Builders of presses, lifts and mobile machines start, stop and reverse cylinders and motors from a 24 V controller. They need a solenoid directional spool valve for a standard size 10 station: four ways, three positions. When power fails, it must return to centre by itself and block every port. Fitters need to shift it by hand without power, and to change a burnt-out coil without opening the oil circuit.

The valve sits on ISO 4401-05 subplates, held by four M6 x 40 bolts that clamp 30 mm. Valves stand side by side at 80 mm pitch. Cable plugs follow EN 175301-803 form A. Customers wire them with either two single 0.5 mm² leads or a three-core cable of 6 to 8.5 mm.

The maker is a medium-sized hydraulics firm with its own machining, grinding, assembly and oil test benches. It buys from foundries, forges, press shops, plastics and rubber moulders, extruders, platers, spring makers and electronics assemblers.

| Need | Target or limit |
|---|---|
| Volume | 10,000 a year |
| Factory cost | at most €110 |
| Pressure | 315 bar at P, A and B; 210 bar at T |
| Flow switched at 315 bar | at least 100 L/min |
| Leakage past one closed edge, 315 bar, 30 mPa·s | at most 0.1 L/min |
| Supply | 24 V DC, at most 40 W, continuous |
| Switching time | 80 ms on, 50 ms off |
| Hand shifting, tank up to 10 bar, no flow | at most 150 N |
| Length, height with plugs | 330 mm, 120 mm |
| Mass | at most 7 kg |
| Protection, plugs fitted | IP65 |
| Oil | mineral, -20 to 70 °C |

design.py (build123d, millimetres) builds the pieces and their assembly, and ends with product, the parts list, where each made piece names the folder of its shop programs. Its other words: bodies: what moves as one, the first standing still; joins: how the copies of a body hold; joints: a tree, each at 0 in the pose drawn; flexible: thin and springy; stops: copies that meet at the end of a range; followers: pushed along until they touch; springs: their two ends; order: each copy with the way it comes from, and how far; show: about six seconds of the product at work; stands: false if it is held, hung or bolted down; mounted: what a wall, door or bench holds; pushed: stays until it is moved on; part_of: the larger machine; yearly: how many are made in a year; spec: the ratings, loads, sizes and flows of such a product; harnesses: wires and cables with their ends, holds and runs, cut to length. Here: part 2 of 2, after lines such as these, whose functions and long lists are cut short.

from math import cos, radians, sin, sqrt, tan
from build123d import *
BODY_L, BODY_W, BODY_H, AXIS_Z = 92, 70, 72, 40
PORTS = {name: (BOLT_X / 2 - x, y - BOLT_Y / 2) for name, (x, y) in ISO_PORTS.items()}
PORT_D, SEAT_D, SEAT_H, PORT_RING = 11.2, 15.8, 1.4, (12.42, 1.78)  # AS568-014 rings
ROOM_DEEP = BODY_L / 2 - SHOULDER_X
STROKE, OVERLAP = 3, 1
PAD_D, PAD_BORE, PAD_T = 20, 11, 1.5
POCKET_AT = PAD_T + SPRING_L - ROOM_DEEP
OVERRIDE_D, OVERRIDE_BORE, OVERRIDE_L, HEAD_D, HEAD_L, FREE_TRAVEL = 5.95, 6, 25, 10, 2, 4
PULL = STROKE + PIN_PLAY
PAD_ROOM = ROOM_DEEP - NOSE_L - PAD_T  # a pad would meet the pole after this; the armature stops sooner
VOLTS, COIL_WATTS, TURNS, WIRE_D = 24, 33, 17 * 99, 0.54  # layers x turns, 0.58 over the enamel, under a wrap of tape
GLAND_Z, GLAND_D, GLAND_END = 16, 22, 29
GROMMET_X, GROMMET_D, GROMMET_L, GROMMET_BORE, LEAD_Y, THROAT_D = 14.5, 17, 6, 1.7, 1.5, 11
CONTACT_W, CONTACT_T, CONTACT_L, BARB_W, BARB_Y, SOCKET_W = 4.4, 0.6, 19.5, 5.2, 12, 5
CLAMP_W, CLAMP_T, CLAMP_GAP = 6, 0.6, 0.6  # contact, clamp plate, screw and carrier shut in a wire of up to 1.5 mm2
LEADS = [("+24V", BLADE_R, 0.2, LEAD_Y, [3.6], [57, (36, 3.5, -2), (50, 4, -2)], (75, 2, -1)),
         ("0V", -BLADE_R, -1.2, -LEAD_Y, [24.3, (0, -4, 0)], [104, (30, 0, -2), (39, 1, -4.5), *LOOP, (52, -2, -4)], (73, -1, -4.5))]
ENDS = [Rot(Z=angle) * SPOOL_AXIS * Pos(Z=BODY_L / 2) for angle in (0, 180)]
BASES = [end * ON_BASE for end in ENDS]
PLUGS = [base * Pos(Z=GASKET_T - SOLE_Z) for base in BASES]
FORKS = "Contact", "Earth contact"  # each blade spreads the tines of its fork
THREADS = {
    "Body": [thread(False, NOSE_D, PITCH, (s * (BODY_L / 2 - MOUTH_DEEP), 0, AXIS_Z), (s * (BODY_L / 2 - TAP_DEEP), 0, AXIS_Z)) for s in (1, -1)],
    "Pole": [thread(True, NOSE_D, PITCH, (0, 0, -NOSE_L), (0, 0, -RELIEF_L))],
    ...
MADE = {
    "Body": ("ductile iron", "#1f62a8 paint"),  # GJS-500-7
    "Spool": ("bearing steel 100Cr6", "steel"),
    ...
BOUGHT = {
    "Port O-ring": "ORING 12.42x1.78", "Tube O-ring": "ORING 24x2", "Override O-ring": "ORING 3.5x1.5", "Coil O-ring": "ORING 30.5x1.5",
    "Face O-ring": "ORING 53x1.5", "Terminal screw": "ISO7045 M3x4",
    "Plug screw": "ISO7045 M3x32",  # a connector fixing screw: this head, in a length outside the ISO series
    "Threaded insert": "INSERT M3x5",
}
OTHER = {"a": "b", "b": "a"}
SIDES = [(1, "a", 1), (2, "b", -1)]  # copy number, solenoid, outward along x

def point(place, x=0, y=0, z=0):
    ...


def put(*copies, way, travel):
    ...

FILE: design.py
def joins(n):
    pairs = [("Pole", "Gap ring", "braze"), ("Gap ring", "Guide tube", "braze"),
             ("End plug", "Guide tube", "weld"),  # by laser through the whole wall, without filler; it warms the end plug by about 40 K
             ("Push pin", "Armature", "press"), ("Front washer", "Coil can", "press"), ("Rear washer", "Coil can", "press"),
             ("Locating pin", "Front washer", "press"), ("Winding", "Bobbin", "linked"), ("Earth blade", "Coil can", "press"),
             ("Terminal block", "Winding", "glue"),  # taped down with the outer wrap
             ("Earth contact", "Contact carrier", "press"), ("Contact carrier", "Plug housing", "snap")]
    pairs += [("Coil casing", insert, "overmould")
              for insert in ("Coil can", "Front washer", "Rear washer", "Bobbin", "Winding", "Terminal block", "Earth blade", "Threaded insert")]
    listed = [[f"{a}-{n}", f"{b}-{n}", how] for a, b, how in pairs]
    for k in 2 * n - 1, 2 * n:
        listed += [[f"Blade-{k}", f"Terminal block-{n}", "press"], [f"Blade-{k}", f"Winding-{n}", "solder"],
                   [f"Coil casing-{n}", f"Blade-{k}", "overmould"],
                   [f"Contact-{k}", f"Contact carrier-{n}", "press"], [f"Contact-{k}", f"Lamp board-{n}", "solder"]]
    return listed


def steps(n, side, s):
    """Builds one solenoid and its plug, and fits them to the body."""
    out, inward, up, rear = [s, 0, 0], [-s, 0, 0], [0, 0, 1], [0, s, 0]
    return [
        {"group": f"armature {side}", "steps": [
            {"put": [f"Armature-{n}"]}, put(f"Push pin-{n}", way=inward, travel=15), put(f"Shim-{n}", way=inward, travel=40)]},
        {"group": f"override {side}", "steps": [{"put": [f"Override pin-{n}"]}, put(f"Override O-ring-{n}", way=out, travel=8)]},
        {"group": f"tube end {side}", "steps": [{"put": [f"End plug-{n}"]}, put(f"@override {side}", way=inward, travel=30)]},
        {"group": f"tube {side}", "steps": [
            {"put": [f"Pole-{n}"]}, put(f"Gap ring-{n}", way=out, travel=10), put(f"Guide tube-{n}", way=out, travel=10),
            put(f"@armature {side}", way=out, travel=90), put(f"@tube end {side}", way=out, travel=12),
            put(f"Tube O-ring-{n}", way=inward, travel=15)]},
        {"group": f"wound bobbin {side}", "steps": [
            {"put": [f"Bobbin-{n}"]}, {"put": [f"Winding-{n}"], "in_place": "wound"}, put(f"Terminal block-{n}", way=up, travel=10),
            put(f"Blade-{2 * n - 1}", f"Blade-{2 * n}", way=up, travel=10)]},
        {"group": f"coil {side}", "steps": [
            {"put": [f"Coil can-{n}"]}, put(f"Earth blade-{n}", way=up, travel=10), put(f"Rear washer-{n}", way=out, travel=10),
            put(f"@wound bobbin {side}", way=inward, travel=75), put(f"Front washer-{n}", way=inward, travel=10),
            put(f"Coil casing-{n}", way=up, travel=30), put(f"Threaded insert-{n}", way=up, travel=20),
            put(f"Locating pin-{n}", way=inward, travel=10)]},
        {"group": f"lamp {side}", "steps": [{"put": [f"Lamp board-{n}"]}, put(f"Contact-{2 * n - 1}", f"Contact-{2 * n}", way=rear, travel=10)]},
        {"group": f"plug {side}", "steps": [
            {"put": [f"Contact carrier-{n}"]}, put(f"@lamp {side}", way=up, travel=25), put(f"Earth contact-{n}", way=up, travel=25),
            *[put(f"{name}-{3 * n - k}", way=rear if k else inward, travel=18) for k in (2, 1, 0) for name in ("Clamp plate", "Terminal screw")],
            put(f"Plug housing-{n}", way=up, travel=30),
            put(f"Grommet-{n}", way=out, travel=20), put(f"Gland washer-{n}", way=out, travel=15), put(f"Gland nut-{n}", way=out, travel=15)]},
        put(f"Spring pad-{n}", way=out, travel=20), put(f"Centring spring-{n}", way=out, travel=20), put(f"@tube {side}", way=out, travel=25),
        put(f"Face O-ring-{n}", way=out, travel=110), put(f"@coil {side}", way=out, travel=110), put(f"Coil O-ring-{n}", way=out, travel=30),
        put(f"Coil nut-{n}", way=out, travel=30), put(f"Plug gasket-{n}", way=up, travel=15), put(f"@plug {side}", way=up, travel=15),
        put(f"Screw seal-{n}", way=up, travel=10), put(f"Plug screw-{n}", way=up, travel=40),
    ]


def lead(n, side, s, k):
    """One blue lead from its terminal screw out through the grommet."""
    net, x, turn, hole, inside, outside, end = LEADS[k]

    def way(*items):
        return [point(PLUGS[n - 1] * Pos(Z=GLAND_Z), *item) if isinstance(item, tuple) else item for item in items]

    terminal, gland, tip = way((x + CLAMP_W / 2, (CONTACT_T + CLAMP_GAP) / 2), (GROMMET_X + GROMMET_L / 2, hole), end)
    return {
        "name": f"Lead {net} {side}", "after": f"Terminal screw-{3 * n}",
        "ends": {"terminal": {"on": f"Contact-{2 * n - 1 + k}", "by": "screw", "at": terminal, "out": [s, s * turn, 0]},
                 "supply": {"by": "open", "at": tip, "out": [-s, 0, 0]}},
        "holds": {"gland": {"by": f"Grommet-{n}", "at": gland, "along": [s, 0, 0], "after": f"Gland nut-{n}"}},
        "runs": [["terminal", *way(*inside), "gland"], {"via": ["gland", *way(*outside), "supply"], "dressed": True}],
        "wires": [[f"{net} {side}", "terminal.1", "supply.1", "0.5 mm2 blue", round(COIL_WATTS / VOLTS, 1)]],
    }


def shifted(side):
    """This solenoid pulled in; the spool has knocked the idle armature back, which coasts just clear of it."""
    return {f"armature {side}": PULL, f"armature {OTHER[side]}": -STROKE}


def released(side):
    """The spring has centred the spool and thrown this armature back; the idle one stays where it was left."""
    return {f"armature {side}": 0, "spool": 0}


def flow(inlet, outlet, side, s, bar):
    return {"of": "mineral oil", "bar": bar, "in": [*PORTS[inlet], 3], "out": [*PORTS[outlet], 3], "bore": PORT_D,
            "open": {**shifted(side), "spool": -s * STROKE}, "shut": released(side)}


def slide(name, s, low, high, **more):
    return {"name": name, "type": "slide", "on": "frame", "moves": name, "at": [0, 0, AXIS_Z], "axis": [s, 0, 0], "range": [low, high], **more}


product = {
    "name": "Solenoid directional spool valve, size 10",
    "yearly": 10000,
    "part_of": "hydraulic manifold",
    "stands": False,
    "mounted": ["Body-1"],
    "pieces": {
        **{name: {"folder": name.lower().replace(" ", "_"), "material": material, "finish": finish, "threads": THREADS.get(name, []),
                  "flexible": name in FORKS} for name, (material, finish) in MADE.items()},
        **{name: {"bought": size} for name, size in BOUGHT.items()},
        "Locating pin": {"bought": "spring pin ISO 8752 3 x 8", "material": "spring steel", "finish": "blackened steel", "grams": 0.3},
        "Clamp plate": {"bought": "square terminal washer 3.2 x 6 x 0.6", "material": "steel", "finish": "zinc steel", "grams": 0.13},
        "Screw seal": {"bought": "nylon sealing washer 3.2 x 6 x 0.5", "material": "PA6", "finish": "white plastic", "grams": 0.01},
        "Rivet": {"bought": "knurled hollow drive rivet 2 x 4", "material": "aluminium", "finish": "aluminium", "grams": 0.06},
    },
    "bodies": {
        "frame": ["Body-1"],
        "spool": ["Spool-1"],
        **{f"pad {side}": [f"Spring pad-{n}"] for n, side, s in SIDES},
        **{f"armature {side}": [f"Armature-{n}", f"Push pin-{n}", f"Shim-{n}"] for n, side, s in SIDES},
        **{f"override {side}": [f"Override pin-{n}", f"Override O-ring-{n}"] for n, side, s in SIDES},
    },
    "joins": [["Rivet-1", "Body-1", "press"], ["Rivet-2", "Body-1", "press"],
              *[[f"Port O-ring-{k + 1}", "Body-1", "press"] for k in range(len(PORTS))], *joins(1), *joins(2)],
    "joints": [
        slide("spool", 1, -PAD_ROOM, PAD_ROOM),
        *[slide(f"pad {side}", s, 0, PAD_ROOM) for n, side, s in SIDES],
        *[slide(f"armature {side}", -s, -FREE_TRAVEL, PULL, after={f"armature {OTHER[side]}": -PULL}) for n, side, s in SIDES],
        *[slide(f"override {side}", -s, 0, FREE_TRAVEL + PULL, holds_by="load",  # tank pressure pushes it back out
                after={f"armature {OTHER[side]}": -PULL, "spool": -s * STROKE, f"armature {side}": PULL}) for n, side, s in SIDES],
    ],
    "followers": [
        {"joint": "spool", "between": ["Spool-1", "Push pin-1", "Push pin-2"], "pushed": True},
        *[{"joint": f"pad {side}", "between": [f"Spring pad-{n}", "Spool-1"], "toward": -1} for n, side, s in SIDES],
    ],
    "stops": [
        *[{"joint": f"pad {side}", "at": 0, "between": [f"Spring pad-{n}", "Body-1"]} for n, side, s in SIDES],
        *[{"joint": f"armature {side}", "at": PULL, "between": [f"Shim-{n}", f"Pole-{n}"]} for n, side, s in SIDES],
        *[{"joint": f"armature {side}", "at": -FREE_TRAVEL, "between": [f"Armature-{n}", f"Override pin-{n}"]} for n, side, s in SIDES],
        *[{"joint": f"override {side}", "at": 0, "between": [f"Override pin-{n}", f"End plug-{n}"]} for n, side, s in SIDES],
    ],
    "springs": [{"copy": f"Centring spring-{n}", "from": [f"pad {side}", point(ENDS[n - 1], z=PAD_T - ROOM_DEEP)],
                 "to": ["frame", point(ENDS[n - 1], z=POCKET_AT)]} for n, side, s in SIDES],
    "harnesses": [lead(*side, k) for side in SIDES for k in (0, 1)],
    "order": [
        {"put": ["Body-1"]}, put("Spool-1", way=[1, 0, 0], travel=95), *steps(*SIDES[0]), *steps(*SIDES[1]),
        put("Nameplate-1", way=[0, 0, 1], travel=40), put("Rivet-1", "Rivet-2", way=[0, 0, 1], travel=45),
        put(*[f"Port O-ring-{k + 1}" for k in range(len(PORTS))], way=[0, 0, -1], travel=10),
    ],
    "show": [
        {"move": shifted("a"), "light": True, "seconds": 1}, {"move": released("a"), "light": False, "seconds": 0.8},
        {"move": {"armature b": 0}, "light": True, "seconds": 0.4},
        {"move": shifted("b"), "seconds": 0.8}, {"move": released("b"), "light": False, "seconds": 0.8},
        {"move": {"override b": FREE_TRAVEL}, "seconds": 0.6}, {"move": {"override b": FREE_TRAVEL + PULL, **shifted("b")}, "seconds": 0.6},
        {"move": {"override b": FREE_TRAVEL, **released("b")}, "seconds": 0.6}, {"move": {"override b": 0}, "seconds": 0.6},
    ],
    "spec": {
        "size": [292, 70, 107], "grams": 6000, "volts": VOLTS, "watts": COIL_WATTS, "ip": 65,
        "mates": [["Body-1", "NG10 valve"], *[[f"Coil casing-{n}", "coil A", point(BASES[n - 1]), [0, 0, 1]] for n in (1, 2)]],
        # At 315 bar and 120 l/min the flow force peaks 0.3 into the opening: 120 N at the supply edge less an estimated 30 N from the bucket.
        "work": [{"drive": f"armature {side}", "by": "motor", "out": "spool", "travel": STROKE, "newtons": 90, "rated": 149} for n, side, s in SIDES],
        "loads": [{"in": "Body-1", "bar": 315}, {"in": "Guide tube-1", "bar": 210}, {"in": "Guide tube-2", "bar": 210}],
        "flows": [flow("P", "B", "a", 1, 315), flow("A", "TA", "a", 1, 210), flow("P", "A", "b", -1, 315), flow("B", "TB", "b", -1, 210)],
    },
}
